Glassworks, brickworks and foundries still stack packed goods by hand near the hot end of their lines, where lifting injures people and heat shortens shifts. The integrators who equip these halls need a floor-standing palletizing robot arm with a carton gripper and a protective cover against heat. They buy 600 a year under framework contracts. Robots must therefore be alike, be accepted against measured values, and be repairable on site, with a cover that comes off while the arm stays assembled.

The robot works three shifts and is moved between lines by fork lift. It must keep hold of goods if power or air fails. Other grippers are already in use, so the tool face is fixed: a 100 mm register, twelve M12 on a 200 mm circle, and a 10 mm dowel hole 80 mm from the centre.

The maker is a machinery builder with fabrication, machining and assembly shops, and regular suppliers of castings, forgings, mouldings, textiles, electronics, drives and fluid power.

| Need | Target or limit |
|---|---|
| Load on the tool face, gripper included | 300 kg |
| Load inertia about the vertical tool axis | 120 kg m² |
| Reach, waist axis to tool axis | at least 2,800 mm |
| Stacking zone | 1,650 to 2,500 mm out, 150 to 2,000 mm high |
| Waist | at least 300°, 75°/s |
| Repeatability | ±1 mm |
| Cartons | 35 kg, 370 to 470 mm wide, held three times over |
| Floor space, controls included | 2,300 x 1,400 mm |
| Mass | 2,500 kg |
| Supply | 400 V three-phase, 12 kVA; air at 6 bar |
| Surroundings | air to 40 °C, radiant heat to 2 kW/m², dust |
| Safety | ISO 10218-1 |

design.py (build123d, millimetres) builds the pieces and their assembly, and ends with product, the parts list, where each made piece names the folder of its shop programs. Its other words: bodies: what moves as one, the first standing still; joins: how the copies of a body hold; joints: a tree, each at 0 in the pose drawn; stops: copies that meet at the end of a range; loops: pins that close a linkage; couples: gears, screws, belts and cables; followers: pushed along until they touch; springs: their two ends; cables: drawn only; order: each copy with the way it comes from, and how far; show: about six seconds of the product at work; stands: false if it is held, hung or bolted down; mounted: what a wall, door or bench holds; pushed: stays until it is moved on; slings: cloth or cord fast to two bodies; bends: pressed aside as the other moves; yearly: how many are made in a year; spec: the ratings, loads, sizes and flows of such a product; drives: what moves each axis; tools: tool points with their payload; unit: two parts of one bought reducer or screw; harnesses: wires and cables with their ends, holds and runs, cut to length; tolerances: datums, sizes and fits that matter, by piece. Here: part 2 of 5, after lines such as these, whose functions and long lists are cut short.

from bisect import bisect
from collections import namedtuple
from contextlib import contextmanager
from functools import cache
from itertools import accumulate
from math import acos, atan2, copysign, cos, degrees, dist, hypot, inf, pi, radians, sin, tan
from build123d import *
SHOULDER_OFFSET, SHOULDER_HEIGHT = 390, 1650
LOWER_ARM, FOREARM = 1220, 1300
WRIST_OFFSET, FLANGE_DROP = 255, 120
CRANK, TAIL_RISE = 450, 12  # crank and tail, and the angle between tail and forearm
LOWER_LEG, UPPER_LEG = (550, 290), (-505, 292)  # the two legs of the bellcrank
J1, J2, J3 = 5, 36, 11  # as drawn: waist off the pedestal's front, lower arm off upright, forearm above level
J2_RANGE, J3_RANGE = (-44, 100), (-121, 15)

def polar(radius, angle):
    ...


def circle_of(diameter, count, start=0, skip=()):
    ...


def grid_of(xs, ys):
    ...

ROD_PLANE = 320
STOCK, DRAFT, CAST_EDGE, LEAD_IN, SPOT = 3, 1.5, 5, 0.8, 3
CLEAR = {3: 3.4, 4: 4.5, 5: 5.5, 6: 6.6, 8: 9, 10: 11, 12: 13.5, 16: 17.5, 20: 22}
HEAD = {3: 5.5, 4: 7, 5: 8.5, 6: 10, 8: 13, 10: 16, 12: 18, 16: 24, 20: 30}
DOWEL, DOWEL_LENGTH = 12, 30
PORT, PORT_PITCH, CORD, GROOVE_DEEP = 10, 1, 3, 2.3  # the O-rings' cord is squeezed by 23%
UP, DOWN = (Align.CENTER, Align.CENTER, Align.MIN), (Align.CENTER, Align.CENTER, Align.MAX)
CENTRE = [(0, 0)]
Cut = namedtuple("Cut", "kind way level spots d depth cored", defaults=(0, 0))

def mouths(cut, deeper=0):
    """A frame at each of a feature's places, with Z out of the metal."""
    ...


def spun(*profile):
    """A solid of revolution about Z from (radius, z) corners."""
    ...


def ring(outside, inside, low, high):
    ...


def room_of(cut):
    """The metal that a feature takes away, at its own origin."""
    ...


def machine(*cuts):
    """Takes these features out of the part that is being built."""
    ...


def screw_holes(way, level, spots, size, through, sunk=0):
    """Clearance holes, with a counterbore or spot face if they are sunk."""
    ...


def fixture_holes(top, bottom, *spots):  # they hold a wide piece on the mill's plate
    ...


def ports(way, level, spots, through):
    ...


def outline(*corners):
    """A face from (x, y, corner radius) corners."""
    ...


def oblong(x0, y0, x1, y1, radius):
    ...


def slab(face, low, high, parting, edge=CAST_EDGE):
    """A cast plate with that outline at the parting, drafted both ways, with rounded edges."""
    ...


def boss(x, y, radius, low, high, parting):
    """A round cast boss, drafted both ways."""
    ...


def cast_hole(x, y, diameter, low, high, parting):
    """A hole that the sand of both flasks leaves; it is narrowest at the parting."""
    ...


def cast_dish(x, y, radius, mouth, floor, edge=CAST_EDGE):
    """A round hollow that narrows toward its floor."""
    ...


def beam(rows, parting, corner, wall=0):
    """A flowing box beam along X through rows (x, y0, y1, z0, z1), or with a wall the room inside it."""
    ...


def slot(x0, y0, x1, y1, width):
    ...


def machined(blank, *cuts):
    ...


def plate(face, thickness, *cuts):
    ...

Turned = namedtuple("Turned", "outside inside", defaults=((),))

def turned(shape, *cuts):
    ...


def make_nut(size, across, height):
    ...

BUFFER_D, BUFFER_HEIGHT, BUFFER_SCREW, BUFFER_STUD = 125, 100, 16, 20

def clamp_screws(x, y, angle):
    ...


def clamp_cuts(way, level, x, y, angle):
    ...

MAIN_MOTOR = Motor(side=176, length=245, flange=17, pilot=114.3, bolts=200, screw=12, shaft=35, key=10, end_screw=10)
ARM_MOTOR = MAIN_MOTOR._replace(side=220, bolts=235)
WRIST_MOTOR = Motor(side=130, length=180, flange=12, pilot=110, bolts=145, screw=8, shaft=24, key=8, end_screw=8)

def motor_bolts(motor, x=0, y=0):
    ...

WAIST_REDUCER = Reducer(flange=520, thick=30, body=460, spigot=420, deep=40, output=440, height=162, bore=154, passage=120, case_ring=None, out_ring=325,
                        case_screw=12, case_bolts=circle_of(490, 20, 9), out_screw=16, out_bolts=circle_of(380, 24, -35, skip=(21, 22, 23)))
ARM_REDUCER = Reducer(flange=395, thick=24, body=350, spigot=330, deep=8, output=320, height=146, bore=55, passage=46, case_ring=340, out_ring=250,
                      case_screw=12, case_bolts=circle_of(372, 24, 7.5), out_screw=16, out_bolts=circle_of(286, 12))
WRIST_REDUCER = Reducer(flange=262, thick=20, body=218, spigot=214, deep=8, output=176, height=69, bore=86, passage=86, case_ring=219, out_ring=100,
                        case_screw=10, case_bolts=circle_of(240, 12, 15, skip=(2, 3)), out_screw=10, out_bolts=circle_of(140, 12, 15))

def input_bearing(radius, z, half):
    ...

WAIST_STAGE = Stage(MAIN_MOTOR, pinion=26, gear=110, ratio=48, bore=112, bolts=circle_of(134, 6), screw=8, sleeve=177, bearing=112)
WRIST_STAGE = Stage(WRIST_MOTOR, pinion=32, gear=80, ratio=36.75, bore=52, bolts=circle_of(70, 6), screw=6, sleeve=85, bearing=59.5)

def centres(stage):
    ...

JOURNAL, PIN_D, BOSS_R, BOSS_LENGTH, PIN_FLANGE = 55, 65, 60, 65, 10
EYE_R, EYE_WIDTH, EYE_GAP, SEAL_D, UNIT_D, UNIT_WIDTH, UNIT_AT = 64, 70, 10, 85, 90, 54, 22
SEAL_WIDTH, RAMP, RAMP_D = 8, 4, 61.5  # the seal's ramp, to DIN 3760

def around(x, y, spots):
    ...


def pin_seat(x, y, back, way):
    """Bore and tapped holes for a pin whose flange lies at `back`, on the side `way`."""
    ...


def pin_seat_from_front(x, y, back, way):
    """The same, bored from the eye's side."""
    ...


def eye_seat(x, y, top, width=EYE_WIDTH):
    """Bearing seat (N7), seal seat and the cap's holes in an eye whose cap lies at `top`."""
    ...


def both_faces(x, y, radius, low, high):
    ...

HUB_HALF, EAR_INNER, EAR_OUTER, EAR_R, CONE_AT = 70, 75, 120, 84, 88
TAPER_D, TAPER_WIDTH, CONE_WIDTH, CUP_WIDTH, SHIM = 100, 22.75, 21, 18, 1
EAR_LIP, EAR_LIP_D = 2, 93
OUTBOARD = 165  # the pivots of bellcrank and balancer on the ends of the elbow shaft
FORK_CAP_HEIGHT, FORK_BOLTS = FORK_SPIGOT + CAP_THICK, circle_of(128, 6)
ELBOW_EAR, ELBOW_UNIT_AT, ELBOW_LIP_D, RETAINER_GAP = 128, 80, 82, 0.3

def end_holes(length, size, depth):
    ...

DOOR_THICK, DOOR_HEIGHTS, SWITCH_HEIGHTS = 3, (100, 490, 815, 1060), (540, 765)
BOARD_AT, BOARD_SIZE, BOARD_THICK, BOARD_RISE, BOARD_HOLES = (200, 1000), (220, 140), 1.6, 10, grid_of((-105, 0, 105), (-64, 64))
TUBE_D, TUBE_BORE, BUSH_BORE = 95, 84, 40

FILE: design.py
def make_door_block(hole, wide, deep):
    """The contact block or nut that clamps it from behind."""
    with BuildPart() as block:
        extrude(Pos(0, 0, -DOOR_THICK) * oblong(-wide / 2, -wide / 2, wide / 2, wide / 2, 4), -deep)
        add(ring(hole - 0.5, 0, -DOOR_THICK - 13, 0), mode=Mode.SUBTRACT)
    return block.part


EARTH_SEAT, SWITCH_EARTH_AT, DOOR_EARTH_AT, EARTH_SHANK = 2, (158, 630), (-150, 1050), 9


def make_earth_stud(shank=0):  # the lug lies between its seat and its toothed washer
    with BuildPart() as stud:
        add(spun((0, 0), (7, 0), (7, EARTH_SEAT), (3, EARTH_SEAT), (3, 5.5), (5.5, 5.5), (5.5, 6.5), (3, 6.5), (3, 16), (0, 16)))
        add(Pos(0, 0, 6.5) * make_nut(5, 10, 5))
        if shank:
            Cylinder(3, shank, align=DOWN)
    return stud.part


def make_standoff():
    with BuildPart() as standoff:
        with BuildSketch():
            RegularPolygon(2.75, 6, major_radius=False)
        extrude(amount=BOARD_RISE)
        Cylinder(1.5, 6, align=DOWN)
        add(ring(3, 0, BOARD_RISE - 6, BOARD_RISE), mode=Mode.SUBTRACT)
    return standoff.part


def make_stop_board():
    with BuildPart() as board:
        Box(*BOARD_SIZE, BOARD_THICK, align=UP)
        machine(Cut("drill", "+Z", BOARD_THICK, BOARD_HOLES, 3.2, BOARD_THICK))
    return board.part


# ---------------------------------------------------------------- turret
# The cheeks are screwed to the turret, since a three-axis mill can't reach between them
# Two girders carry the cheeks and run back along the sides of the ring that sits on the reducer.
TURRET_Z, DECK, TURRET_PARTING, PILOT_DEEP, CHEEK_AT = 1320, 100, 66, 6, 255
CHAMBER, NOSE, FRONT_SEAT, REAR_SEAT = TURRET_PARTING, 72, 33, DECK - SPOT
GIRDER, GIRDER_WIDTH, CHAMBER_R, MOTOR_PAD = 146, 56, 156, DECK - SPOT
TURRET_R, WAIST_MOTOR_ANGLE, PINION_ROOM, PINION_FLOOR = 229, -62, 82, 18
WAIST_MOTOR_AT = polar(centres(WAIST_STAGE), WAIST_MOTOR_ANGLE)
FRONT_PADS, REAR_PADS, DECK_CLAMP, DECK_EARTH = grid_of((-630,), (-86, 86)), grid_of((-138,), (-86, 86)), (-275, 10, 180), (135, 20)
SIDE_CLAMPS, CLAMP_POST = [(-44, 135, 115), (-44, -135, -115)], 70  # they keep the cables of J3 and J2 clear of the stop lugs
OVERRUN = 2  # degrees past each end of J2 and J3, where the link meets its pad
FOOT_SCREWS, FOOT_DOWELS = grid_of((-185, -125, 125, 185), (35, 112)), grid_of((-155, 155), (74,))
TUBE_LENGTH, TUBE_STOCK, TUBE_SEAT, TUBE_TRACK = 306, 100, 98, 40
CABLE_TUBE = Turned([(90, 8, TUBE_D), (TUBE_D, TUBE_TRACK), (TUBE_STOCK, TUBE_LENGTH - DECK + CHAMBER + SPOT), (TUBE_SEAT + 0.09, TUBE_LENGTH)],
                    [(TUBE_BORE, TUBE_LENGTH)])
TURRET_BOLTS = screw_holes("+Z", DECK, WAIST_REDUCER.out_bolts, 16, DECK - PILOT_DEEP, 20)
TURRET_PORTS = ports("+Z", DECK, [(80, 85), (0, 115), (-110, 0)], DECK - CHAMBER)
# J1's stop: a post on the pedestal drags a lever under the turret along until it lies against a pin, 2 degrees past either end of the full turn.
# In a crash it bends over the pin at 12.7 kN m, and is then renewed. It takes 8 kJ before it leaves the post; 300 kg at full reach and speed bring 6.1 kJ.
LEVER_AT, LEVER_LENGTH, LEVER_HALF, LEVER_TIP, LEVER_THICK, LEVER_SWING = (-550, 0), 300, 35, 22, 30, 19
STOP_PIN_D, STOP_PIN_LENGTH, STOP_PIN_DEEP, STOP_PIN_AT, PIVOT_D, PIVOT_DEEP = 50, 100, 68, 110, 45, 36
STOP_PINS = [(round(LEVER_AT[0] + pin.X, 2), side * round(pin.Y, 2)) for side in (-1, 1)
             for pin in [Vector(STOP_PIN_AT, LEVER_HALF + STOP_PIN_D / 2).rotate(Axis.Z, LEVER_SWING)]]
PIVOT_LENGTH = PIVOT_DEEP + LEVER_THICK + 7
LEVER_PIVOT = Turned([(PIVOT_D - 0.02, PIVOT_LENGTH - 6), (60, PIVOT_LENGTH)], [(CLEAR[16], PIVOT_LENGTH)])
TURRET_CUTS = [
    fixture_holes(DECK, CHAMBER, *grid_of((-490,), (-174, 174)), *grid_of((-270,), (-140, 140)), *TURRET_PORTS.spots), TURRET_PORTS,
    Cut("sink", "+Z", DECK, [DECK_EARTH], 26, SPOT), Cut("tap", "+Z", DECK - SPOT, [DECK_EARTH], 6, 11),
    Cut("flat", "-Z", 0, [(-350, 0)], (700, 530)), Cut("face", "-Z", 0, CENTRE, 2 * TURRET_R, cored=2 * CHAMBER_R - 8),
    Cut("seat", "-Z", 0, CENTRE, WAIST_REDUCER.output, PILOT_DEEP, 2 * CHAMBER_R - 8),
    Cut("pocket", "-Z", CHAMBER, CENTRE, 112, SPOT, 86), Cut("seat", "-Z", CHAMBER + SPOT, CENTRE, TUBE_SEAT, DECK - CHAMBER, 86),
    Cut("seat", "-Z", 0, [LEVER_AT], PIVOT_D, PIVOT_DEEP), Cut("thread", "-Z", PIVOT_DEEP, [LEVER_AT], 16, NOSE - PIVOT_DEEP),
    Cut("seat", "-Z", 0, STOP_PINS, STOP_PIN_D - 0.03, NOSE + 1),  # through, so that the pins can be driven out
    Cut("pocket", "+Z", DECK, [WAIST_MOTOR_AT], 228, SPOT), Cut("seat", "+Z", MOTOR_PAD, [WAIST_MOTOR_AT], MAIN_MOTOR.pilot, 8),
    Cut("pocket", "+Z", MOTOR_PAD - 8, [WAIST_MOTOR_AT], PINION_ROOM, MOTOR_PAD - 8 - PINION_FLOOR),
    Cut("tap", "+Z", MOTOR_PAD, motor_bolts(MAIN_MOTOR, *WAIST_MOTOR_AT), 12, 21), *TURRET_BOLTS,
    *(Cut("pocket", "+Z", seat + SPOT, pads, BUFFER_D + 10, SPOT) for seat, pads in ((FRONT_SEAT, FRONT_PADS), (REAR_SEAT, REAR_PADS))),
    Cut("thread", "+Z", FRONT_SEAT, FRONT_PADS, BUFFER_SCREW, FRONT_SEAT), Cut("tap", "+Z", REAR_SEAT, REAR_PADS, BUFFER_SCREW, BUFFER_STUD + 1),
    *(cut for clamp in (DECK_CLAMP, *SIDE_CLAMPS) for cut in clamp_cuts("+Z", DECK - SPOT, *clamp)),
    *(cut for way, y in (("-Y", -CHEEK_AT), ("+Y", CHEEK_AT)) for cut in (
        Cut("flat", way, y, [(-315, GIRDER / 2)], (630, GIRDER + 8)),
        Cut("tap", way, y, around(-SHOULDER_OFFSET, 0, FOOT_SCREWS), 20, 36),
        Cut("dowel", way, y, around(-SHOULDER_OFFSET, 0, FOOT_DOWELS), DOWEL, DOWEL_LENGTH / 2)))]


def mirrored(corners):
    return [(x, -y, radius) for x, y, radius in corners]


def symmetric(*edge):
    """A face from the corners of its half above the X axis."""
    return outline(*mirrored(edge), *edge[::-1])


def turret_casting():
    x, y = WAIST_MOTOR_AT
    side = CHEEK_AT + STOCK
    inside = side - GIRDER_WIDTH
    with BuildPart() as part:
        add(slab(symmetric((-695, 125, 30), (-620, side - 2, 10), (-400, side - 2, 10)), -STOCK, NOSE, TURRET_PARTING))
        add(slab(symmetric((-440, 124, 20), (-544, 132, 10), (-544, side - 4, 10), (-20, side - 4, 20), (20, 200, 10)), -STOCK, DECK, TURRET_PARTING))
        with BuildPart():
            add([slab(oblong(-612, way * inside, -24, way * side, 12), -STOCK, GIRDER, TURRET_PARTING) for way in (-1, 1)])
            extrude(Plane.XZ * outline((-620, -10, 0), (-20, -10, 0), (-20, DECK - 6, 0), (-170, GIRDER + 5, 0), (-620, GIRDER + 5, 0)), 300, both=True,
                    mode=Mode.INTERSECT)
        for roof, bay in ((CHAMBER, [(-422, 18, 15), (-422, 138, 40), (-526, 146, 15), (-526, inside + 2, 15), (-370, inside + 2, 15), (-370, 18, 15)]),
                          (CHAMBER, [(-324, 16, 15), (-324, inside + 2, 15), (-180, inside + 2, 15), (-60, 16, 15)]),
                          (CHAMBER - 6, [(-175, side + 30, 15), (60, side + 30, 15), (60, 130, 15), (-60, 130, 15)])):
            add([slab(outline(*corners), -STOCK, roof, -STOCK) for corners in (bay, mirrored(bay))], mode=Mode.SUBTRACT)
        add(boss(0, 0, TURRET_R, -STOCK, DECK, TURRET_PARTING))
        add(slab(oblong(x - 92, y - 92, x + 92, y + 92, 22), CHAMBER - 8, DECK, TURRET_PARTING, 0))
        add(cast_dish(0, 0, CHAMBER_R, -STOCK, CHAMBER), mode=Mode.SUBTRACT)  # grease chamber of the gears
        add(cast_hole(0, 0, 86, 0, DECK + 1, CHAMBER), mode=Mode.SUBTRACT)
        add([cast_dish(*at, 13, DECK, CHAMBER + 4, 3) for at in grid_of((-128,), (-178, 178))], mode=Mode.SUBTRACT)  # they thin the girders' roots
    return part.part


def turret_cores():
    """The tray in the nose, in which the front buffers stand with room to bulge."""
    return [slab(symmetric((-760, 170, 10), (-548, 170, 78), (-548, 42, 30), (-592, 14, 10)), FRONT_SEAT + SPOT, DECK + 20, TURRET_PARTING)]


def make_turret():
    with BuildPart() as turret:
        add(turret_casting())
        add(turret_cores(), mode=Mode.SUBTRACT)
        machine(*TURRET_CUTS)
    return turret.part


def make_cable_tube():
    return turned(CABLE_TUBE)


def stop_lever_face():
    with BuildSketch() as sketch:
        add(symmetric((0, LEVER_HALF, 0), (STOP_PIN_AT + 10, LEVER_HALF, 0), (LEVER_LENGTH, LEVER_TIP, 6)))
        Circle(LEVER_HALF + 7)
        Circle(PIVOT_D / 2 + 0.4, mode=Mode.SUBTRACT)
    return sketch.face()


def make_stop_lever():
    return plate(stop_lever_face(), LEVER_THICK)


def make_lever_pivot():
    return turned(LEVER_PIVOT)


# A cheek's inner face lies on z = 0 and the shoulder axis on Z. X runs backward on the left cheek and forward on the right one.
CHEEK_WEB, CHEEK_BOSS, CHEEK_PARTING, WINDOW_D, WINDOW_DEEP, ANCHOR_RISE = 40, 45, 18, 66, 14, 250
LEFT_WINDOW, RIGHT_WINDOW = grid_of((190, -190), (-142,))  # for the motor's cables
CHEEK_FOOT = TURRET_Z - SHOULDER_HEIGHT
BRACKET_SCREWS, BRACKET_DOWELS = grid_of((255, 335), (-115, 5)), [(295, -115), (295, 5)]
CHEEK_FIXTURE = [*grid_of((-175, 175), (-80,)), *grid_of((-70, 70), (-220,)), (0, -280)]
FOOT_BOLTS = screw_holes("+Z", CHEEK_WEB, around(0, CHEEK_FOOT, FOOT_SCREWS), 20, CHEEK_WEB, 12)
BRACKET_BOLTS = screw_holes("+Z", CHEEK_WEB, BRACKET_SCREWS, 16, CHEEK_WEB, 12)
OUTPUT_BOLTS = screw_holes("+Z", CHEEK_BOSS, ARM_REDUCER.out_bolts, 16, CHEEK_BOSS - PILOT_DEEP, 16)
# The motor covers the recess that leads grease to the reducer's bore, so the nipple stands on the cheek's front edge, at the end of a gallery.
FILLER_PAD, GALLERY_AT, GALLERY_END = 210, (-37, 26), 105


def cheek_ports(front):
    """Filler, vent, and the hole from the gallery into the recess; front is the sign of X at the cheek's front edge."""
    y, z = GALLERY_AT
    return [Cut("port", "+X" if front > 0 else "-X", front * FILLER_PAD, [GALLERY_AT], PORT, 10, FILLER_PAD - GALLERY_END),
            ports("+Z", CHEEK_BOSS, [(-front * 117, 0)], CHEEK_BOSS - PILOT_DEEP - SPOT),
            Cut("sink", "-Z", PILOT_DEEP + SPOT, [(front * GALLERY_END, y)], 16, z + 6 - PILOT_DEEP - SPOT)]


LEFT_PORTS, RIGHT_PORTS = cheek_ports(-1), cheek_ports(1)
CHEEK_CUTS = [Cut("seat", "-Z", 0, CENTRE, ARM_REDUCER.output, PILOT_DEEP, 102),
              Cut("seat", "+Z", CHEEK_BOSS, CENTRE, MAIN_MOTOR.pilot, CHEEK_BOSS + 1 - PILOT_DEEP, 102),
              Cut("ream", "-Z", 0, around(0, CHEEK_FOOT, FOOT_DOWELS), DOWEL, CHEEK_WEB), Cut("face", "+Z", CHEEK_BOSS, CENTRE, 340, cored=102),
              Cut("tap", "+Z", CHEEK_BOSS, motor_bolts(ARM_MOTOR), 12, 22), *OUTPUT_BOLTS, *FOOT_BOLTS,
              Cut("pocket", "-Z", PILOT_DEEP, CENTRE, 245, SPOT, 102), fixture_holes(CHEEK_WEB, -STOCK, *CHEEK_FIXTURE)]
LEFT_CHEEK_CUTS = [Cut("flat", "-Z", 0, [(75, -63)], (590, 536)), *CHEEK_CUTS, *BRACKET_BOLTS, Cut("ream", "-Z", 0, BRACKET_DOWELS, DOWEL, CHEEK_WEB),
                   Cut("pocket", "+Z", CHEEK_WEB, [LEFT_WINDOW], WINDOW_D, WINDOW_DEEP, WINDOW_D - 8), *LEFT_PORTS]
RIGHT_CHEEK_CUTS = [Cut("flat", "-Z", 0, [(-20, 7)], (484, 676)), *CHEEK_CUTS, Cut("face", "+Z", BOSS_LENGTH, [(0, ANCHOR_RISE)], 2 * BOSS_R),
                    *pin_seat_from_front(0, ANCHOR_RISE, BOSS_LENGTH, "+Z"),
                    Cut("pocket", "+Z", CHEEK_WEB, [RIGHT_WINDOW], WINDOW_D, WINDOW_DEEP, WINDOW_D - 8), *RIGHT_PORTS]


def cheek_casting(face, window, front):
    with BuildPart() as part:
        add(slab(face, -STOCK, CHEEK_WEB, CHEEK_PARTING))
        add(slab(oblong(front * (FILLER_PAD - 30), GALLERY_AT[0] - 18, front * FILLER_PAD, GALLERY_AT[0] + 18, 6), 8, CHEEK_WEB - 1, CHEEK_PARTING, 2))
        add(boss(0, 0, 170, 0, CHEEK_BOSS + STOCK, CHEEK_PARTING))
        add(cast_hole(0, 0, 102, -STOCK, CHEEK_BOSS + STOCK, CHEEK_PARTING), mode=Mode.SUBTRACT)
        add(cast_hole(*window, WINDOW_D - 8, -STOCK, CHEEK_WEB, CHEEK_PARTING), mode=Mode.SUBTRACT)
        add([cast_dish(x, y, 16, -STOCK, 6, 3) for x, y in CHEEK_FIXTURE], mode=Mode.SUBTRACT)
    return part.part


def left_cheek_casting():
    return cheek_casting(outline((-215, -326, 15), (215, -326, 15), (235, -240, 30), (365, -165, 30), (365, 45, 40), (110, 195, 150), (-195, 195, 185)),
                         LEFT_WINDOW, -1)


def right_cheek_casting():
    with BuildPart() as part:
        add(cheek_casting(outline((-215, -326, 15), (215, -326, 15), (195, 100, 150), (50, ANCHOR_RISE + 75, 55), (-50, ANCHOR_RISE + 75, 55),
                                  (-225, 90, 150), (-260, -200, 60)), RIGHT_WINDOW, 1))
        add(boss(0, ANCHOR_RISE, BOSS_R, 0, BOSS_LENGTH + STOCK, CHEEK_PARTING))
        add(cast_hole(0, ANCHOR_RISE, PIN_D - 12, -STOCK, BOSS_LENGTH + STOCK, CHEEK_PARTING), mode=Mode.SUBTRACT)
    return part.part


def make_left_cheek():
    return machined(left_cheek_casting(), *LEFT_CHEEK_CUTS)


def make_right_cheek():
    return machined(right_cheek_casting(), *RIGHT_CHEEK_CUTS)


# ---------------------------------------------------------------- levelling linkage; under the suit
ROD_BOSS = ROD_PLANE - EYE_WIDTH / 2 - EYE_GAP
ROD_BOSS_BACK, LINK_PARTING = ROD_BOSS - BOSS_LENGTH, 227


def rod_boss(x, y):
    """Adds the cast boss of a levelling rod's pin."""
    add(boss(x, y, BOSS_R, ROD_BOSS_BACK - STOCK, ROD_BOSS + STOCK, LINK_PARTING))
    add(cast_hole(x, y, PIN_D - 12, ROD_BOSS_BACK - STOCK, ROD_BOSS + STOCK, LINK_PARTING), mode=Mode.SUBTRACT)


def rod_boss_cuts(x, y):
    return [*both_faces(x, y, BOSS_R, ROD_BOSS_BACK, ROD_BOSS), *pin_seat(x, y, ROD_BOSS_BACK, "-Z")]


ROD_BRACKET_CUTS = [*rod_boss_cuts(*LOWER_LEG), Cut("flat", "+Z", CHEEK_AT, [(295, -55)], (130, 180)), Cut("thread", "+Z", CHEEK_AT, BRACKET_SCREWS, 16, 40),
                    Cut("dowel", "+Z", CHEEK_AT, BRACKET_DOWELS, DOWEL, DOWEL_LENGTH / 2),
                    fixture_holes(CHEEK_AT - 4, CHEEK_AT - 40, (260, 85), (340, 85), (320, 135), (385, 130), (400, 190), (450, 205))]


def rod_bracket_casting():
    x, y = LOWER_LEG
    with BuildPart() as part:
        add(slab(outline((225, -150, 20), (365, -150, 20), (372, 80, 60), (x + 32, y - 36, 10), (x - 28, y + 38, 10), (225, 110, 80)), CHEEK_AT - 40,
                 CHEEK_AT - 4, LINK_PARTING))
        add(slab(oblong(232, -143, 358, 33, 16), CHEEK_AT - 10, CHEEK_AT + STOCK, CHEEK_AT - 10, 0))
        rod_boss(x, y)
    return part.part


def make_rod_bracket():
    return machined(rod_bracket_casting(), *ROD_BRACKET_CUTS)


BELL_HUB = OUTBOARD + EYE_GAP + EYE_WIDTH
# The rods pull beside the bellcrank and the horn, so both are deep frames; the flange of each pin lies in a cup.
FRAME_BACK, FRAME_FACE, CUP_R, CUP_D = 176, 241, 76, 116
TIE_DIP, TIE_DEEP = (70, 235), 50  # lowest place on top of the tie between the two pins, and the tie's depth


def rod_cup(x, y, back):
    """Adds a pin's boss with its cup, which opens at that level."""
    add(boss(x, y, CUP_R, back, FRAME_FACE, LINK_PARTING))
    rod_boss(x, y)
    add(cast_dish(x, y, CUP_D / 2 - STOCK, back - 1, ROD_BOSS_BACK - STOCK), mode=Mode.SUBTRACT)


def rod_cup_cuts(x, y, back):
    return [Cut("pocket", "-Z", back, [(x, y)], CUP_D, ROD_BOSS_BACK - back, PIN_D - 12), *rod_boss_cuts(x, y)[1:]]


BELLCRANK_CUTS = [*rod_cup_cuts(*LOWER_LEG, FRAME_BACK), *rod_cup_cuts(*UPPER_LEG, FRAME_BACK), Cut("face", "+Z", BELL_HUB, CENTRE, 2 * CUP_R + 8),
                  *eye_seat(0, 0, BELL_HUB), fixture_holes(FRAME_FACE, FRAME_BACK, (-370, 260), (-150, 80), (150, 72), (410, 260))]


def bellcrank_casting():
    (x0, y0), (x1, y1) = LOWER_LEG, UPPER_LEG
    with BuildPart() as part:
        add(slab(outline((0, -72, 85), (x0 + 18, y0 - 26, 10), (x0, y0 + TIE_DEEP / 2, 10), (*TIE_DIP, 400), (x1, y1 + TIE_DEEP / 2, 10),
                         (x1 - 18, y1 - 26, 10)), FRAME_BACK, FRAME_FACE, LINK_PARTING))
        window = Pos(0, 0, LINK_PARTING) * outline((0, 62, 150), (394, 239, 14), (TIE_DIP[0], TIE_DIP[1] - TIE_DEEP, 400 + TIE_DEEP), (-373, 248, 14))
        extrude(window, FRAME_FACE + 1 - LINK_PARTING, taper=-DRAFT, mode=Mode.SUBTRACT)
        extrude(-window, LINK_PARTING + 1 - FRAME_BACK, taper=-DRAFT, mode=Mode.SUBTRACT)
        add(boss(0, 0, CUP_R + 4, BELL_HUB - EYE_WIDTH, BELL_HUB + STOCK, LINK_PARTING))
        add(cast_hole(0, 0, SEAL_D - 12, BELL_HUB - EYE_WIDTH, BELL_HUB + STOCK, LINK_PARTING), mode=Mode.SUBTRACT)
        rod_cup(x0, y0, FRAME_BACK)
        rod_cup(x1, y1, FRAME_BACK)
    return part.part


def make_bellcrank():
    return machined(bellcrank_casting(), *BELLCRANK_CUTS)


def eye_cuts(x):
    return [Cut("face", "+Z", EYE_WIDTH / 2, [(x, 0)], 2 * EYE_R), *eye_seat(x, 0, EYE_WIDTH / 2)]


def rod_cuts(length):
    return [*eye_cuts(0), *eye_cuts(length), fixture_holes(16, -16, (85, 0), (125, 0), (length - 125, 0), (length - 85, 0))]


def cast_eye(x, low, high, parting):
    add(boss(x, 0, EYE_R, low, high, parting))
    add(cast_hole(x, 0, SEAL_D - 12, low, high, parting), mode=Mode.SUBTRACT)


def rod_casting(length):
    with BuildPart() as part:
        add(slab(symmetric((30, 42, 0), (220, 23, 400), (length - 220, 23, 400), (length - 30, 42, 0)), -16, 16, 0, 10))
        for x in (0, length):
            cast_eye(x, -EYE_WIDTH / 2, EYE_WIDTH / 2 + STOCK, 0)
    return part.part


def make_levelling_rod(length):
    return machined(rod_casting(length), *rod_cuts(length))


# ---------------------------------------------------------------- lower arm, forearm and its drive; under the suit
HUB_R, HUB_FACE, CLAMP_PAD, LUG_SIDE = 200, 115, 125, 108
ARM_PARTING, ARM_WALL, ARM_CORNER, FORK_ROOT, ELBOW_CORED = 55, 14, 28, 880, 70
ARM_ROWS = [(60, -175, 138, 20, 110), (230, -160, 128, 14, 111), (440, -139, 122, -20, 113), (650, -120, 116, -75, 115), (860, -107, 107, -112, 116),
            (1040, -95, 95, -116, 116), (LOWER_ARM, -74, 74, -116, 116)]
ARM_CLAMPS = [(300, 0, 0), (920, 0, 0)]  # on the right face at the shoulder, on the left face at the elbow
SHOULDER_PAD = 3
# The lower arm is carried on both sides: by the J2 reducer, and by a journal that runs in a spherical roller bearing in the crank's hub.
# The journal slides in the inner ring, and so passes only radial load to the main bearings of the J3 reducer.
CRANK_HUB, SUPPORT_BORE, SUPPORT_D, SUPPORT_WIDTH = -48, 65, 120, 38
JOURNAL_FLANGE, JOURNAL_THICK, JOURNAL_SEAT, JOURNAL_SCREWS = 150, 16, ARM_PARTING - 8, circle_of(122, 8, 22.5)
SUPPORT_AT = CRANK_HUB - SUPPORT_WIDTH
JOURNAL_LENGTH = JOURNAL_SEAT - SUPPORT_AT
SHOULDER_JOURNAL = Turned([(RAMP_D, RAMP, SUPPORT_BORE - 0.02), (SUPPORT_BORE - 0.02, SUPPORT_WIDTH + 3), (SUPPORT_BORE + 3, SUPPORT_WIDTH + 5),
                           (SUPPORT_BORE + 3, SUPPORT_WIDTH + 28, 90), (90, JOURNAL_LENGTH - JOURNAL_THICK - 4), (90, JOURNAL_LENGTH - JOURNAL_THICK, 98),
                           (JOURNAL_FLANGE - 0.06, JOURNAL_LENGTH)])  # g6, f6
JOURNAL_BOLTS = screw_holes("-Z", JOURNAL_LENGTH - JOURNAL_THICK, JOURNAL_SCREWS, 12, JOURNAL_THICK)
ARM_PORTS = ports("-Z", ARM_PARTING - 12, circle_of(230, 6), 24)


def make_shoulder_journal():
    return turned(SHOULDER_JOURNAL, *JOURNAL_BOLTS)


def make_support_outer_ring():
    rim = SUPPORT_D / 2
    return spun((52, 0), (rim - 1.5, 0), (rim, 1.5), (rim, SUPPORT_WIDTH - 1.5), (rim - 1.5, SUPPORT_WIDTH), (52, SUPPORT_WIDTH), (55, 24), (55, 14))


def make_support_inner_ring():  # with its rollers and seals as one ring
    bore = SUPPORT_BORE / 2
    return spun((bore, 0), (38, 0), (38, 1.5), (52.25, 1.5), (54.95, 14), (54.95, 24), (52.25, SUPPORT_WIDTH - 1.5), (38, SUPPORT_WIDTH - 1.5),
                (38, SUPPORT_WIDTH), (bore, SUPPORT_WIDTH))


def hub_cuts(way, level):
    return [Cut("face", way, level, CENTRE, 2 * HUB_R, cored=296), Cut("seat", way, level, CENTRE, ARM_REDUCER.spigot, ARM_REDUCER.deep + 1, 296),
            Cut("tap", way, level, ARM_REDUCER.case_bolts, 12, 25)]


def ear_cuts(way, level, x, seat=TAPER_D, floor=EAR_INNER + EAR_LIP, lip=EAR_LIP_D, cored=0):
    """A bearing's seat, which ends on a lip at `floor` from the fork's middle, and the holes of its cap."""
    return [Cut("pocket", way, level, [(x, 0)], lip, abs(level) - EAR_INNER + STOCK, cored), Cut("seat", way, level, [(x, 0)], seat, abs(level) - floor, lip),
            Cut("tap", way, level, around(x, 0, FORK_BOLTS), 6, 13)]


def stop_lug(pad_x, pad_seat, angle):
    """The outline of a lug on a hub, which lies flat on that pad when its link stands at that angle."""
    middle, level = pad_x + SHOULDER_OFFSET, TURRET_Z + pad_seat + BUFFER_HEIGHT - SHOULDER_HEIGHT
    way = copysign(1, middle)
    tip = middle + way * 55
    return Rot(0, 0, -angle) * outline((way * 20, level + 12, 5), (middle - way * 70, level, 20), (tip, level, 10), (tip, level + 40, 20),
                                       (way * 170, level + 150, 10), (way * 20, level + 150, 5))


LOWER_ARM_CUTS = [*both_faces(LOWER_ARM, 0, EAR_R + 4, -ELBOW_EAR, ELBOW_EAR), *hub_cuts("+Z", HUB_FACE),
                  fixture_holes(ARM_PARTING + 12, ARM_PARTING - 12, *ARM_PORTS.spots),
                  ARM_PORTS, Cut("seat", "-Z", ARM_PORTS.level, CENTRE, JOURNAL_FLANGE, JOURNAL_SEAT - ARM_PORTS.level),
                  Cut("thread", "-Z", JOURNAL_SEAT, JOURNAL_SCREWS, 12, ARM_PARTING + 12 - JOURNAL_SEAT),
                  *(fixture_holes(120, 85, *grid_of((1000, 1040), (-45, 45)))._replace(way=way, level=z) for way, z in (("+Z", 120), ("-Z", -120))),
                  *clamp_cuts("-Z", SHOULDER_PAD, *ARM_CLAMPS[0]), *clamp_cuts("+Z", CLAMP_PAD, *ARM_CLAMPS[1]),
                  *(cut for way, z in (("-Z", -ELBOW_EAR), ("+Z", ELBOW_EAR))
                    for cut in ear_cuts(way, z, LOWER_ARM, UNIT_D - 0.03, ELBOW_UNIT_AT, ELBOW_LIP_D, ELBOW_CORED))]


def lower_arm_body():
    with BuildPart() as part:
        add(beam(ARM_ROWS, ARM_PARTING, ARM_CORNER))
        add(boss(0, 0, HUB_R, 10, HUB_FACE + STOCK, ARM_PARTING))
        add(boss(LOWER_ARM, 0, EAR_R + 4, -ELBOW_EAR - STOCK, ELBOW_EAR + STOCK, ARM_PARTING))
        add(boss(*ARM_CLAMPS[0][:2], 32, SHOULDER_PAD - SPOT, ARM_PARTING + 5, ARM_PARTING))
        add(boss(*ARM_CLAMPS[1][:2], 32, ARM_PARTING - 5, CLAMP_PAD + SPOT, ARM_PARTING))
        add(slab(stop_lug(REAR_PADS[0][0], REAR_SEAT, 90 + J2_RANGE[0] - OVERRUN), ARM_PARTING, LUG_SIDE, ARM_PARTING))
        add(slab(stop_lug(FRONT_PADS[0][0], FRONT_SEAT, 90 + J2_RANGE[1] + OVERRUN), ARM_PARTING - 7, LUG_SIDE, ARM_PARTING))
        add([cast_dish(0, 0, 150, HUB_FACE + STOCK, ARM_PARTING + 12, 12), cast_dish(0, 0, 150, 10, ARM_PARTING - 12, 12)], mode=Mode.SUBTRACT)
        add(cast_hole(LOWER_ARM, 0, ELBOW_CORED, -ELBOW_EAR - STOCK, ELBOW_EAR + STOCK, ARM_PARTING), mode=Mode.SUBTRACT)
    return part.part


def lower_arm_cores():
    """The hollow with its two cable windows, and the gap of the fork."""
    with BuildPart() as hollow:
        add(beam(ARM_ROWS, ARM_PARTING, ARM_CORNER, ARM_WALL))
        split(bisect_by=Plane.YZ.offset(FORK_ROOT - 20), keep=Keep.BOTTOM)
        add(ring(2 * HUB_R + 4, 0, -150, 150), mode=Mode.SUBTRACT)
        add(slab(slot(400, 0, 560, 0, 84), -100, ARM_PARTING - 5, ARM_PARTING - 5, 0))
        add(slab(slot(640, 0, 790, 0, 84), ARM_PARTING + 5, 160, ARM_PARTING + 5, 0))
    with BuildPart() as gap:
        edge = [(FORK_ROOT, 92, 25), (LOWER_ARM - 140, 92, 40), (LOWER_ARM - 95, EAR_INNER, 20), (LOWER_ARM + 200, EAR_INNER, 0)]
        extrude(Plane.XZ * outline(*((x, -z, r) for x, z, r in edge), *edge[::-1]), 200, both=True)
        add(slab(oblong(FORK_ROOT - 20, -160, LOWER_ARM + 140, 160, 20), -100, 100, ARM_PARTING, 0), mode=Mode.INTERSECT)
    return [hollow.part, gap.part]


def make_lower_arm():
    with BuildPart() as arm:
        add(lower_arm_body())
        add(lower_arm_cores(), mode=Mode.SUBTRACT)
        machine(*LOWER_ARM_CUTS)
    return arm.part


FOREARM_WALL, FOREARM_CORNER, TAIL_FACE, SLEEVE_PAD = 13, 28, 15, 86
TAIL_AT = polar(CRANK, 180 + TAIL_RISE)

FOREARM_ROWS = [(0, -73, 73, -64, 64), (160, -185, 22, -66, 66), (330, -250, -52, -76, 76), (500, -258, -56, -80, 80), (660, -232, -28, -78, 78),
                (820, -188, 4, -74, 74), (980, -138, 34, -70, 70), (1140, -86, 56, -66, 66), (FOREARM, -56, 62, -64, 64)]
FOREARM_CLAMPS = [(280, -130, -18), (980, -56, 10)]
SLEEVE_PADS = [(280, -130), (972, -26)]  # they hold the suit; the second clears the J4 motor when the forearm is folded under
FOREARM_FIXTURE = [(170, -140), (170, -35), (380, -210), (380, -105), (640, -185), (640, -85), (900, -115), (900, -30), (1110, -50), (1110, 10)]
FOREARM_WINDOWS = [(440, -155, 560, -148), (720, -116, 830, -90)]
# The tail is screwed to the forearm, which would be too long for the mill with it
LAP, LAP_R, LAP_FACE, LAP_BACK, TAIL_PARTING, TAIL_TOP = 172, 74, -24, -72, -36, 8
LAP_LOBES, LAP_SCREWS, LAP_DOWELS = ([tuple(Vector(LAP + x, y).rotate(Axis.Z, 180 + TAIL_RISE))[:2] for x, y in spots] for spots in (
    grid_of((0,), (-50, 50)), [*grid_of((-36, 36), (-86, 86)), *grid_of((-48, 48), (-36, 36))], grid_of((0,), (-105, 105))))
TAIL_BACK = TAIL_FACE - BOSS_LENGTH
LAP_BOLTS = screw_holes("-Z", LAP_BACK, LAP_SCREWS, 20, LAP_FACE - LAP_BACK, 21)
TAIL_CUTS = [Cut("pocket", "+Z", LAP_FACE + STOCK, LAP_LOBES, 2 * LAP_R + 6, STOCK), Cut("face", "-Z", LAP_BACK, LAP_LOBES, 2 * LAP_R),
             *both_faces(*TAIL_AT, BOSS_R, TAIL_BACK, TAIL_FACE), *LAP_BOLTS,
             *pin_seat_from_front(*TAIL_AT, TAIL_BACK, "-Z"),
             Cut("ream", "+Z", LAP_FACE, LAP_DOWELS, DOWEL, LAP_FACE - LAP_BACK),
             fixture_holes(TAIL_TOP, LAP_BACK + 2, *(polar(reach, 180 + TAIL_RISE) for reach in (276, 304, 332)))]
LAP_CUTS = [Cut("pocket", "-Z", LAP_FACE - STOCK, LAP_LOBES, 2 * LAP_R + 6, STOCK), Cut("thread", "-Z", LAP_FACE, LAP_SCREWS, 20, TAIL_FACE - LAP_FACE),
            Cut("dowel", "-Z", LAP_FACE, LAP_DOWELS, DOWEL, DOWEL_LENGTH / 2)]
FOREARM_CUTS = [*(fixture_holes(80, 45, *FOREARM_FIXTURE)._replace(way=way, level=z) for way, z in (("+Z", 80), ("-Z", -80))),
                *(cut._replace(cored=42) for x in (0, FOREARM) for cut in both_faces(x, 0, EAR_R + 4, -HUB_HALF, HUB_HALF)),
                *(Cut("seat", way, z, [(0, 0), (FOREARM, 0)], JOURNAL, HUB_HALF, 42) for way, z in (("-Z", -HUB_HALF), ("+Z", HUB_HALF))),
                *LAP_CUTS, *(cut for clamp in FOREARM_CLAMPS for cut in clamp_cuts("+Z", CLAMP_PAD, *clamp))]


def tail_casting():
    with BuildPart() as part:
        along, root = Rot(0, 0, 180 + TAIL_RISE), LAP + LAP_R + 10
        add(slab(along * symmetric((LAP, 118, 0), (350, 60, 20)), LAP_BACK + 2, LAP_FACE - 2, TAIL_PARTING))
        add(slab(along * outline((root, -58, 15), (CRANK, -50, 0), (CRANK, 50, 0), (root, 58, 15)), TAIL_BACK + 2, TAIL_TOP, TAIL_PARTING))
        add([boss(*at, LAP_R, LAP_BACK - STOCK, LAP_FACE + STOCK, TAIL_PARTING) for at in LAP_LOBES])
        add(boss(*TAIL_AT, BOSS_R, TAIL_BACK - STOCK, TAIL_FACE + STOCK, TAIL_PARTING))
        add(cast_hole(*TAIL_AT, PIN_D - 12, TAIL_BACK - STOCK, TAIL_FACE + STOCK, TAIL_PARTING), mode=Mode.SUBTRACT)
    return part.part


def make_tail():
    return machined(tail_casting(), *TAIL_CUTS)


def forearm_body():
    with BuildPart() as part:
        add(beam(FOREARM_ROWS, 0, FOREARM_CORNER))
        add([slab(Rot(0, 0, 180 + TAIL_RISE) * symmetric((-8, 73, 0), (LAP, 118, 0)), LAP_FACE + 1, TAIL_FACE - 2, 0),
             *(boss(*clamp[:2], 31, -20, CLAMP_PAD + SPOT, 0) for clamp in FOREARM_CLAMPS), *(boss(*at, 31, -SLEEVE_PAD, 20, 0) for at in SLEEVE_PADS)])
        add([*(boss(*at, LAP_R, LAP_FACE - STOCK, TAIL_FACE, 0) for at in LAP_LOBES),
             *(boss(at, 0, radius, -HUB_HALF - STOCK, HUB_HALF + STOCK, 0) for at, radius in ((0, 77), (FOREARM, 70)))])
        add([cast_hole(at, 0, 42, -HUB_HALF - STOCK, HUB_HALF + STOCK, 0) for at in (0, FOREARM)], mode=Mode.SUBTRACT)
    return part.part


def forearm_cores():
    with BuildPart() as hollow:
        add(beam(FOREARM_ROWS, 0, FOREARM_CORNER, FOREARM_WALL))
        add([Pos(x, 0) * ring(136, 0, -100, 100) for x in (0, FOREARM)], mode=Mode.SUBTRACT)
        for window in FOREARM_WINDOWS:
            add(slab(slot(*window, 76), -120, 120, 0, 0))
    return [hollow.part]


def make_forearm():
    with BuildPart() as arm:
        add(forearm_body())
        add(forearm_cores(), mode=Mode.SUBTRACT)
        machine(*FOREARM_CUTS)
    return arm.part


CRANK_FACE, CRANK_PARTING = -34, -66
CRANK_PORTS = ports("+Z", CRANK_HUB, [(-92, -69), (-92, 69)], 26)
CRANK_CUTS = [*hub_cuts("-Z", -HUB_FACE), *both_faces(CRANK, 0, BOSS_R, CRANK_FACE - BOSS_LENGTH, CRANK_FACE),
              *pin_seat(CRANK, 0, CRANK_FACE - BOSS_LENGTH, "-Z"), fixture_holes(CRANK_HUB, -97, *CRANK_PORTS.spots, (345, -45), (345, 45)), CRANK_PORTS,
              Cut("seat", "+Z", CRANK_HUB, CENTRE, SUPPORT_D - 0.03, SUPPORT_WIDTH), Cut("pocket", "+Z", SUPPORT_AT, CENTRE, SUPPORT_D - 12, 2)]


def crank_casting():
    back, face = CRANK_FACE - BOSS_LENGTH - STOCK, CRANK_FACE + STOCK
    with BuildPart() as part:
        add(slab(symmetric((90, 136, 10), (CRANK, 50, 10)), -97, -49, CRANK_PARTING))
        add(slab(stop_lug(REAR_PADS[0][0], REAR_SEAT, TAIL_RISE - J3_RANGE[1] - OVERRUN), -LUG_SIDE, -52, CRANK_PARTING))
        add(slab(stop_lug(FRONT_PADS[0][0], FRONT_SEAT, TAIL_RISE - J3_RANGE[0] + OVERRUN), -LUG_SIDE, -52, CRANK_PARTING))
        add(boss(0, 0, HUB_R, -HUB_FACE - STOCK, CRANK_HUB, CRANK_PARTING))
        add(cast_dish(0, 0, 150, -HUB_FACE - STOCK, CRANK_PARTING - 8, 12), mode=Mode.SUBTRACT)
        add(boss(0, 0, SUPPORT_D / 2 + 18, SUPPORT_AT - 12, CRANK_PARTING + 4, CRANK_PARTING))  # it shuts the bearing's seat off from the reducer's grease
        add(boss(CRANK, 0, BOSS_R, back, face, CRANK_PARTING))
        add(cast_hole(CRANK, 0, PIN_D - 12, back, face, CRANK_PARTING), mode=Mode.SUBTRACT)
    return part.part


def make_crank():
    return machined(crank_casting(), *CRANK_CUTS)


# The rod is bowed round the hubs of shoulder and elbow. Its section follows the line between its two bearings, and runs into each eye at full depth.
PUSH_BOW, PUSH_PARTING, PUSH_LOW, PUSH_HIGH = 90, 30, 21, 52
PUSH_EYES = (CRANK_FACE + EYE_GAP + EYE_WIDTH, TAIL_FACE + EYE_GAP + EYE_WIDTH)
PUSH_ROWS = [(x, -bow - 48, -bow + 48, low, high) for x, bow, low, high in (
    (20, 10, -21, 44), (130, 50, -19, 46), (300, PUSH_BOW - 4, -8, 48), (610, PUSH_BOW, 4, 52), (920, PUSH_BOW - 4, PUSH_LOW, 72),
    (LOWER_ARM - 130, 50, PUSH_LOW, 86), (LOWER_ARM - 20, 10, PUSH_LOW, 90))]
PUSH_ROD_CUTS = [Cut("pocket", "+Z", PUSH_EYES[0] + 2 * STOCK, CENTRE, 2 * EYE_R + 4, 2 * STOCK, SEAL_D - 12), *eye_seat(0, 0, PUSH_EYES[0]),
                 Cut("face", "+Z", PUSH_EYES[1], [(LOWER_ARM, 0)], 2 * EYE_R), *eye_seat(LOWER_ARM, 0, PUSH_EYES[1], PUSH_EYES[1] + 1 - PUSH_LOW),
                 fixture_holes(50, -22, (120, -45), (300, -PUSH_BOW)), fixture_holes(90, PUSH_LOW - 2, (LOWER_ARM - 300, -PUSH_BOW), (LOWER_ARM - 120, -45))]


def push_rod_casting():
    with BuildPart() as part:
        add(beam(PUSH_ROWS, PUSH_PARTING, 8))
        cast_eye(0, PUSH_EYES[0] - EYE_WIDTH, PUSH_EYES[0] + STOCK, PUSH_PARTING)
        cast_eye(LOWER_ARM, PUSH_LOW - 1, PUSH_EYES[1] + STOCK, PUSH_PARTING)
    return part.part


def make_push_rod():
    return machined(push_rod_casting(), *PUSH_ROD_CUTS)


# ---------------------------------------------------------------- spring balancer from the right cheek to the elbow shaft
# The can is honed cylinder tube, in which the piston runs on a guide ring. The bore guides the outer spring, a plastic tube the inner one, in grease.
SHANK, CAN_D, CAN_WALL, CAN_LENGTH, CAN_HEAD, GLAND_THICK, PISTON_THICK, PULL_ROD_D, PULL_ROD = 90, 180, 5, 770, 20, 30, 20, 30, 700
CAN_BORE, PULL_SCREW, PISTON_SPIGOT, GLAND_SPIGOT = CAN_D - 2 * CAN_WALL, 20, 25, 12
GLAND_SEAT, GUIDE_D, GUIDE_WALL, GUIDE_LENGTH, RING_SEAT, RING_AT = CAN_BORE + 0.9, 90, 5, 335, CAN_BORE - 10, 5
Coil = namedtuple("Coil", "outer wire active_coils free_length")
# With the curvature factor the wires see 160 MPa upright and 750 MPa at the end of J2; a stroke from 20 to 78 degrees swings them by 380 MPa.
OUTER_SPRING, INNER_SPRING = Coil(166, 19, 14.5, 770), Coil(122, 13.5, 19.5, 770)  # of opposite hands; 42 N/mm together, from 3.6 to 17 kN
ELBOW_AT = polar(LOWER_ARM, 90 + J2)
BALANCER_SPAN = hypot(ELBOW_AT[0], ELBOW_AT[1] - ANCHOR_RISE)
CAN_START = SHANK + CAN_HEAD / 2
GLAND_AT, PULL_ROD_AT = CAN_START + CAN_LENGTH - GLAND_THICK, BALANCER_SPAN - SHANK - PULL_ROD
SPRING_AT = PULL_ROD_AT - PISTON_SPIGOT
SPRING_FITTED = GLAND_AT - SPRING_AT
CAN_LID = Turned([(CAN_D - 2, CAN_HEAD / 2), (CAN_BORE - 1, CAN_HEAD)], [(CLEAR[PULL_SCREW], CAN_HEAD)])
LID_PORT = ports("-Z", 0, [(-60, 0)], CAN_HEAD)
GLAND = Turned([(GUIDE_D, GLAND_SPIGOT), (GLAND_SEAT - 0.2, GLAND_SPIGOT + GLAND_THICK)], [(PULL_ROD_D + 4, GLAND_SPIGOT + GLAND_THICK)])
PISTON = Turned([(CAN_BORE - 4, RING_AT), (RING_SEAT + 0.2, PISTON_THICK), (GUIDE_D - 2 * GUIDE_WALL + 0.2, PISTON_THICK + PISTON_SPIGOT)],
                [(HEAD[PULL_SCREW] + 2, PULL_SCREW + 1), (CLEAR[PULL_SCREW], PISTON_THICK + PISTON_SPIGOT)])
PISTON_VENTS = Cut("drill", "-Z", 0, circle_of(56, 2), 8, PISTON_THICK + PISTON_SPIGOT)
GLAND_ANGLES = range(30, 360, 60)
CAN_HOLE = Cut("drill", "+X", CAN_D / 2, [(0, CAN_LENGTH - GLAND_THICK / 2)], 10.5, 10)
GLAND_HOLE = Cut("tap", "+X", GLAND_SEAT / 2, [(0, GLAND_SPIGOT + GLAND_THICK / 2)], 10, 23)
PULL_ROD_CUTS = end_holes(PULL_ROD, PULL_SCREW, 30)
BALANCER_EYE_CUTS = [*eye_cuts(0), Cut("face", "+X", SHANK, CENTRE, 70), Cut("tap", "+X", SHANK, CENTRE, PULL_SCREW, 28)]


def balancer_eye_casting():
    with BuildPart() as part:
        add(slab(outline((30, -42, 0), (SHANK + STOCK, -24, 8), (SHANK + STOCK, 24, 8), (30, 42, 0)), -24, 24, 0))
        cast_eye(0, -EYE_WIDTH / 2, EYE_WIDTH / 2 + STOCK, 0)
    return part.part


def make_balancer_eye():
    return machined(balancer_eye_casting(), *BALANCER_EYE_CUTS)


def radial_holes(blank, hole):
    with BuildPart() as part:
        add(blank)
        add([Rot(0, 0, angle) * mouths(hole)[0] * room_of(hole) for angle in GLAND_ANGLES], mode=Mode.SUBTRACT)
    return part.part


def make_balancer_can():
    with BuildPart() as can:
        add(ring(CAN_D, CAN_BORE, 0, CAN_LENGTH))
        add(ring(GLAND_SEAT, 0, CAN_LENGTH - GLAND_THICK - 1, CAN_LENGTH), mode=Mode.SUBTRACT)
    return radial_holes(can.part, CAN_HOLE)


def make_can_lid():
    return turned(CAN_LID, LID_PORT)


def make_gland():
    return radial_holes(turned(GLAND), GLAND_HOLE)


def make_piston():
    return turned(PISTON, PISTON_VENTS)


def make_guide_ring():  # it lies between the piston's shoulder and the outer spring
    return ring(CAN_BORE - 1.6, RING_SEAT, RING_AT, PISTON_THICK - 0.5)


def make_spring_guide():
    return ring(GUIDE_D, GUIDE_D - 2 * GUIDE_WALL, 0, GUIDE_LENGTH)


def make_gland_bush():
    return ring(PULL_ROD_D + 4, PULL_ROD_D + 0.08, 0, GLAND_THICK)


def make_spring(coil):
    return ring(coil.outer, coil.outer - 2 * coil.wire, 0, SPRING_FITTED)


def make_pull_rod():
    return machined(ring(PULL_ROD_D, 0, 0, PULL_ROD), *PULL_ROD_CUTS)


# ---------------------------------------------------------------- wrist; under the hood
# The housing's origin is on the J4 axis at the height of the wrist pivot.
WRIST_FLOOR, WRIST_ROOF, WRIST_DECK, WRIST_PAD, HORN_SEAT = -30, 26, 46, 55, 178
WRIST_MOTOR_AT, WRIST_CLAMP, STEM_D = (0, centres(WRIST_STAGE)), (0, -143, 180), 40
UNION_SCREWS, UNION_TOP, STEM_THREAD, STEM_RING = circle_of(82, 2), 105, 35, (31, 2.5)
WRIST_PORTS = ports("+Z", WRIST_DECK, [(72, -40), (72, 40)], WRIST_DECK - WRIST_ROOF)
WRIST_LIGHTENING = [(116, -84), (116, 84), (86, -122)]
HORN_PAD, HORN_WASHER = (-92, 142), 3
HORN_SCREWS, HORN_DOWELS = grid_of((-70, -32, 82, 120), (-12, 25)), [(-5, 6), (55, 6)]
WRIST_CUTS = [
    fixture_holes(WRIST_DECK, WRIST_FLOOR - STOCK, (-76, -121), (38, -140), (132, -55), (132, 55), (-76, 121), (76, 121), (122, -125), (102, 112)),
    Cut("pocket", "-Z", WRIST_FLOOR - STOCK, CENTRE, WRIST_REDUCER.flange + 4, STOCK, 200),
    Cut("seat", "-Z", WRIST_FLOOR, CENTRE, WRIST_REDUCER.spigot, 10, 196),
    Cut("pocket", "-Z", WRIST_FLOOR, CENTRE, 212, WRIST_ROOF - WRIST_FLOOR - 2, 196), Cut("tap", "-Z", WRIST_FLOOR, WRIST_REDUCER.case_bolts, 10, 23),
    Cut("flat", "+Z", WRIST_PAD, [WRIST_MOTOR_AT], (144, 144)), Cut("seat", "+Z", WRIST_PAD, [WRIST_MOTOR_AT], WRIST_MOTOR.pilot, 8, 92),
    Cut("tap", "+Z", WRIST_PAD, motor_bolts(WRIST_MOTOR, *WRIST_MOTOR_AT), 8, 20),
    Cut("pocket", "+Z", WRIST_DECK, CENTRE, 100, SPOT, 50), Cut("seat", "+Z", WRIST_DECK - SPOT, CENTRE, 62, 8, 50),
    Cut("tap", "+Z", WRIST_DECK - SPOT, UNION_SCREWS, 6, 10), WRIST_PORTS,
    Cut("pocket", "+Z", WRIST_DECK, [WRIST_CLAMP[:2]], 64, SPOT), Cut("tap", "+Z", WRIST_DECK - SPOT, clamp_screws(*WRIST_CLAMP), 6, 11),
    *(cut for way, y in (("+Y", 1), ("-Y", -1)) for cut in (
        Cut("pocket", way, y * (EAR_OUTER + 5), [(WRIST_OFFSET, 0)], 154, 5), *ear_cuts(way, y * EAR_OUTER, WRIST_OFFSET))),
    Cut("flat", "-Y", -HORN_SEAT, [(sum(HORN_PAD) / 2, 7)], (250, 84)), Cut("tap", "-Y", -HORN_SEAT, HORN_SCREWS, 16, 36),
    Cut("dowel", "-Y", -HORN_SEAT, HORN_DOWELS, DOWEL, DOWEL_LENGTH / 2)]


def wrist_casting():
    side, ear, y = HORN_SEAT + STOCK, EAR_OUTER + 4, WRIST_MOTOR_AT[1]
    with BuildPart() as part:
        add(slab(outline((HORN_PAD[0], -side, 8), (HORN_PAD[1], -side, 8), (142, ear + 3, 10), (84, ear + 3, 15), (76, y + 76, 20), (-76, y + 76, 20),
                         (-84, 124, 30), (-142, 60, 90), (-142, -60, 90), (HORN_PAD[0], -118, 30)), WRIST_FLOOR - STOCK, WRIST_DECK, 0))
        add(slab(oblong(-68, y - 68, 68, y + 68, 16), WRIST_DECK - 8, WRIST_PAD + STOCK, WRIST_DECK - 8, 0))
        for y0, y1 in ((-ear, -EAR_INNER), (EAR_INNER, ear)):
            with BuildPart():
                with BuildSketch(Plane.XZ):
                    with Locations((WRIST_OFFSET, 0)):
                        Circle(EAR_R)
                    Polygon((118, -24), *around(WRIST_OFFSET, 0, [polar(EAR_R, 245), polar(EAR_R, 110)]), (118, 38), align=None)
                extrude(amount=ear + 5, both=True)
                add(slab(oblong(100, y0, 360, y1, 8), -EAR_R - 5, EAR_R + 5, 0, 0), mode=Mode.INTERSECT)
        add([cast_hole(x, y, 22, WRIST_FLOOR - 10, WRIST_PAD + 10, 0) for x, y in WRIST_LIGHTENING], mode=Mode.SUBTRACT)
    return part.part


def wrist_cores():
    """The grease chamber of the gears, with the openings for union and motor."""
    with BuildPart() as core:
        add([boss(0, 0, 103, WRIST_FLOOR - 30, WRIST_ROOF, 0), boss(0, 0, 25, -5, WRIST_DECK + 30, 0), boss(*WRIST_MOTOR_AT, 49, -14, WRIST_PAD + 30, 0)])
        add([spun((0, 3), (116, 3), (123, 10), (123, 20), (117, WRIST_ROOF), (0, WRIST_ROOF)), slab(oblong(-58, 128, 58, 200, 16), -22, WRIST_ROOF, 0)])
    return [core.part]


def make_wrist_housing():
    with BuildPart() as housing:
        add(wrist_casting())
        add(wrist_cores(), mode=Mode.SUBTRACT)
        machine(*WRIST_CUTS)
    return housing.part


HORN_BACK = HORN_SEAT + 2
HORN_BOLTS = [Cut("sink", "+Z", FRAME_FACE, around(-WRIST_OFFSET, 0, HORN_SCREWS), 32, 20),
              *screw_holes("+Z", FRAME_FACE, around(-WRIST_OFFSET, 0, HORN_SCREWS), 16, FRAME_FACE - HORN_SEAT)]
HORN_CUTS = [*rod_cup_cuts(*UPPER_LEG, HORN_BACK), Cut("flat", "-Z", HORN_SEAT, [(sum(HORN_PAD) / 2 - WRIST_OFFSET, 7)], (250, 84)),
             Cut("ream", "-Z", HORN_SEAT, around(-WRIST_OFFSET, 0, HORN_DOWELS), DOWEL, FRAME_FACE - HORN_SEAT), *HORN_BOLTS,
             fixture_holes(FRAME_FACE, HORN_BACK, (-230, 100), (-340, 100), (-410, 210))]


def horn_casting():
    x, y = UPPER_LEG
    front, rear = (at - WRIST_OFFSET for at in HORN_PAD)
    with BuildPart() as part:
        add(slab(outline((front - 4, -38, 15), (rear + 4, -38, 15), (rear + 4, 55, 40), (x + 30, y + 42, 10), (x - 44, y - 24, 10), (front - 10, 50, 40)),
                 HORN_BACK, FRAME_FACE, LINK_PARTING))
        add(slab(oblong(front + 3, -30, rear - 3, 43, 12), HORN_SEAT - STOCK, 190, 190, 0))
        rod_cup(x, y, HORN_BACK)
    return part.part


def make_wrist_horn():
    return machined(horn_casting(), *HORN_CUTS)


# Tool face of heavy palletizers: a 100 mm register, twelve M12 on a 200 mm circle and a dowel hole. The plug in the register drains the reducer.
FLANGE_THICK, REGISTER, REGISTER_DEEP, TOOL_DOWEL = 25, 100, 8, [(80, 0)]
TOOL_FLANGE = Turned([(250, FLANGE_THICK)], [(REGISTER, REGISTER_DEEP), (STEM_THREAD + 0.1, FLANGE_THICK - 6.5), (STEM_THREAD + 0.1, FLANGE_THICK - 4, 37),
                                             (WRIST_REDUCER.output, FLANGE_THICK)])
WRIST_DRAIN = ports("-Z", REGISTER_DEEP, [(0, -33)], FLANGE_THICK - 4 - REGISTER_DEEP)
FLANGE_BOLTS = screw_holes("-Z", 0, WRIST_REDUCER.out_bolts, 10, FLANGE_THICK - 4, 11)
TOOL_FLANGE_CUTS = [*FLANGE_BOLTS, Cut("thread", "-Z", 0, circle_of(200, 12), 12, FLANGE_THICK), Cut("dowel", "-Z", 0, TOOL_DOWEL, 10, 10),
                    fixture_holes(FLANGE_THICK, 0, *circle_of(220, 4, 45)), WRIST_DRAIN]


def make_tool_flange():
    return turned(TOOL_FLANGE, *TOOL_FLANGE_CUTS)


def make_union_housing():
    seat, bore = WRIST_DECK - SPOT, STEM_D / 2 + 0.04
    return machined(spun((bore, seat), (48, seat), (48, seat + 6), (30, seat + 6), (30, UNION_TOP), (0, UNION_TOP), (0, UNION_TOP - 5), (bore, UNION_TOP - 5),
                         *input_bearing(bore, seat + 14, -4.05)), Cut("drill", "+Z", seat + 6, UNION_SCREWS, CLEAR[6], 6))


def make_union_stem():
    """Its shoulder is drawn against the tool flange by a nut in the register."""
    end, root, shoulder, top = STEM_THREAD / 2, STEM_RING[0] / 2, FLANGE_THICK - 4, FLANGE_DROP + UNION_TOP - 6
    profile = [(0, 0), (end, 0), (end, 12.8), (root, 12.8), (root, 16.2), (end, 16.2), (end, shoulder), (STEM_D / 2, shoulder),
               *input_bearing(STEM_D / 2, FLANGE_DROP + WRIST_DECK - SPOT + 14, 4), (STEM_D / 2, top), (0, top)]
    return machined(spun(*profile), Cut("drill", "-Z", 0, circle_of(18, 2), 6, 198))


def make_stem_nut():  # KM7
    with BuildPart() as nut:
        add(ring(52, STEM_THREAD, 0, REGISTER_DEEP))
        with PolarLocations(26, 4):
            Box(4, 5, REGISTER_DEEP, align=UP, mode=Mode.SUBTRACT)
    return nut.part


# ---------------------------------------------------------------- gripper: the rear jaw is fixed, the front one slides
# Its frame has the tool face on z = 0. Profiles are 40 x 40 with 8 mm slots.
# The pads close with 990 N at 6 bar, which holds a 40 kg carton three times over.
PROFILE, LIP, ADAPTER_THICK, BEAM_Y, BEAM_FROM, BEAM_LENGTH, CROSS_LENGTH, STUB_LENGTH, STUB_X = 40, 4.5, 20, 180, -365, 612, 440, 85, 55
FIXED_JAW, MOVING_JAW, JAW_TRAVEL = 206, -239, (-105, 95)
BEAM_UNDER = -ADAPTER_THICK - PROFILE
RAIL_X, RAIL_LENGTH, RAIL_HOLES, RAIL_HEIGHT = -175, 370, [(x, 0) for x in range(-150, 151, 60)], 30
# The jaw's moment is 990 x 0.2335 = 231 N m; the two carriages on each rail take half of it as a couple of 1.3 kN
CARRIAGES, CARRIAGE_HOLES = (-124, -214), grid_of((-18, 18), (-16, 16))
SLIDE_THICK = 12
SLIDE_UNDER = BEAM_UNDER - RAIL_HEIGHT - SLIDE_THICK
CYLINDER_X, CYLINDER_Y, CYLINDER_Z, CYLINDER_SIDE, CYLINDER_LENGTH = -121, -100, -54, 65, 306  # ISO 15552, 50 x 200
CYLINDER_HOLES, CYLINDER_PORTS = grid_of((-23.25, 23.25), (-23.25, 23.25)), (-16.5, 16.5 - CYLINDER_LENGTH)
MOUNT_THICK, MOUNT_SCREWS, LUG_X, LUG_THICK, LUG_SCREWS = 12, (-42, 42), -285, 20, (-20, 20)
JAW_WIDTH, JAW_DROP, JAW_THICK, JAW_BAR, JAW_BAR_THICK, JAW_SCREWS = 400, 285, 8, 72, 10, (-BEAM_Y, -60, 60, BEAM_Y)
PAD_SIZE, PAD_CORNER, PAD_THICK, PAD_SCREWS = (376, 68), 3, 6, (-160, -80, 178)
PAD_DROPS = {"tool": (120, 235), "jaw": (78, 193)}  # the moving jaw hangs 42 mm lower, so its pads sit as much higher; both plates have all the holes
CENTRING_RING = Turned([(REGISTER - 0.03, 15)], [(80, 15)])
ADAPTER_BOLTS = screw_holes("-Z", 0, circle_of(200, 12, skip=(2, 3, 4, 8, 9, 10)), 12, ADAPTER_THICK, 12.5)  # in the lane between cylinder and valve
VALVE_AT, VALVE_SIZE, VALVE_SCREWS = (-18, 106), (140, 80, 110), grid_of((-58, 58), (26,))
VALVE_BOLTS = screw_holes("+Z", ADAPTER_THICK, around(*VALVE_AT, VALVE_SCREWS), 6, ADAPTER_THICK, 7)
VALVE_THREADS = Cut("tap", "+Z", 0, VALVE_SCREWS, 6, 20)
# The controller lifts only if neither cylinder switch sees the piston (jaw open, or shut on nothing) and the closing side holds 5 bar
SWITCHES_AT, SWITCH_SIZE, SLOT_FLOOR, PRESSURE_LENGTH = (-53, -253), (7, 5.1, 28), 28, 45
PRESSURE_PORT = ports("+X", VALVE_SIZE[0] / 2, [(-10, -85)], 10)
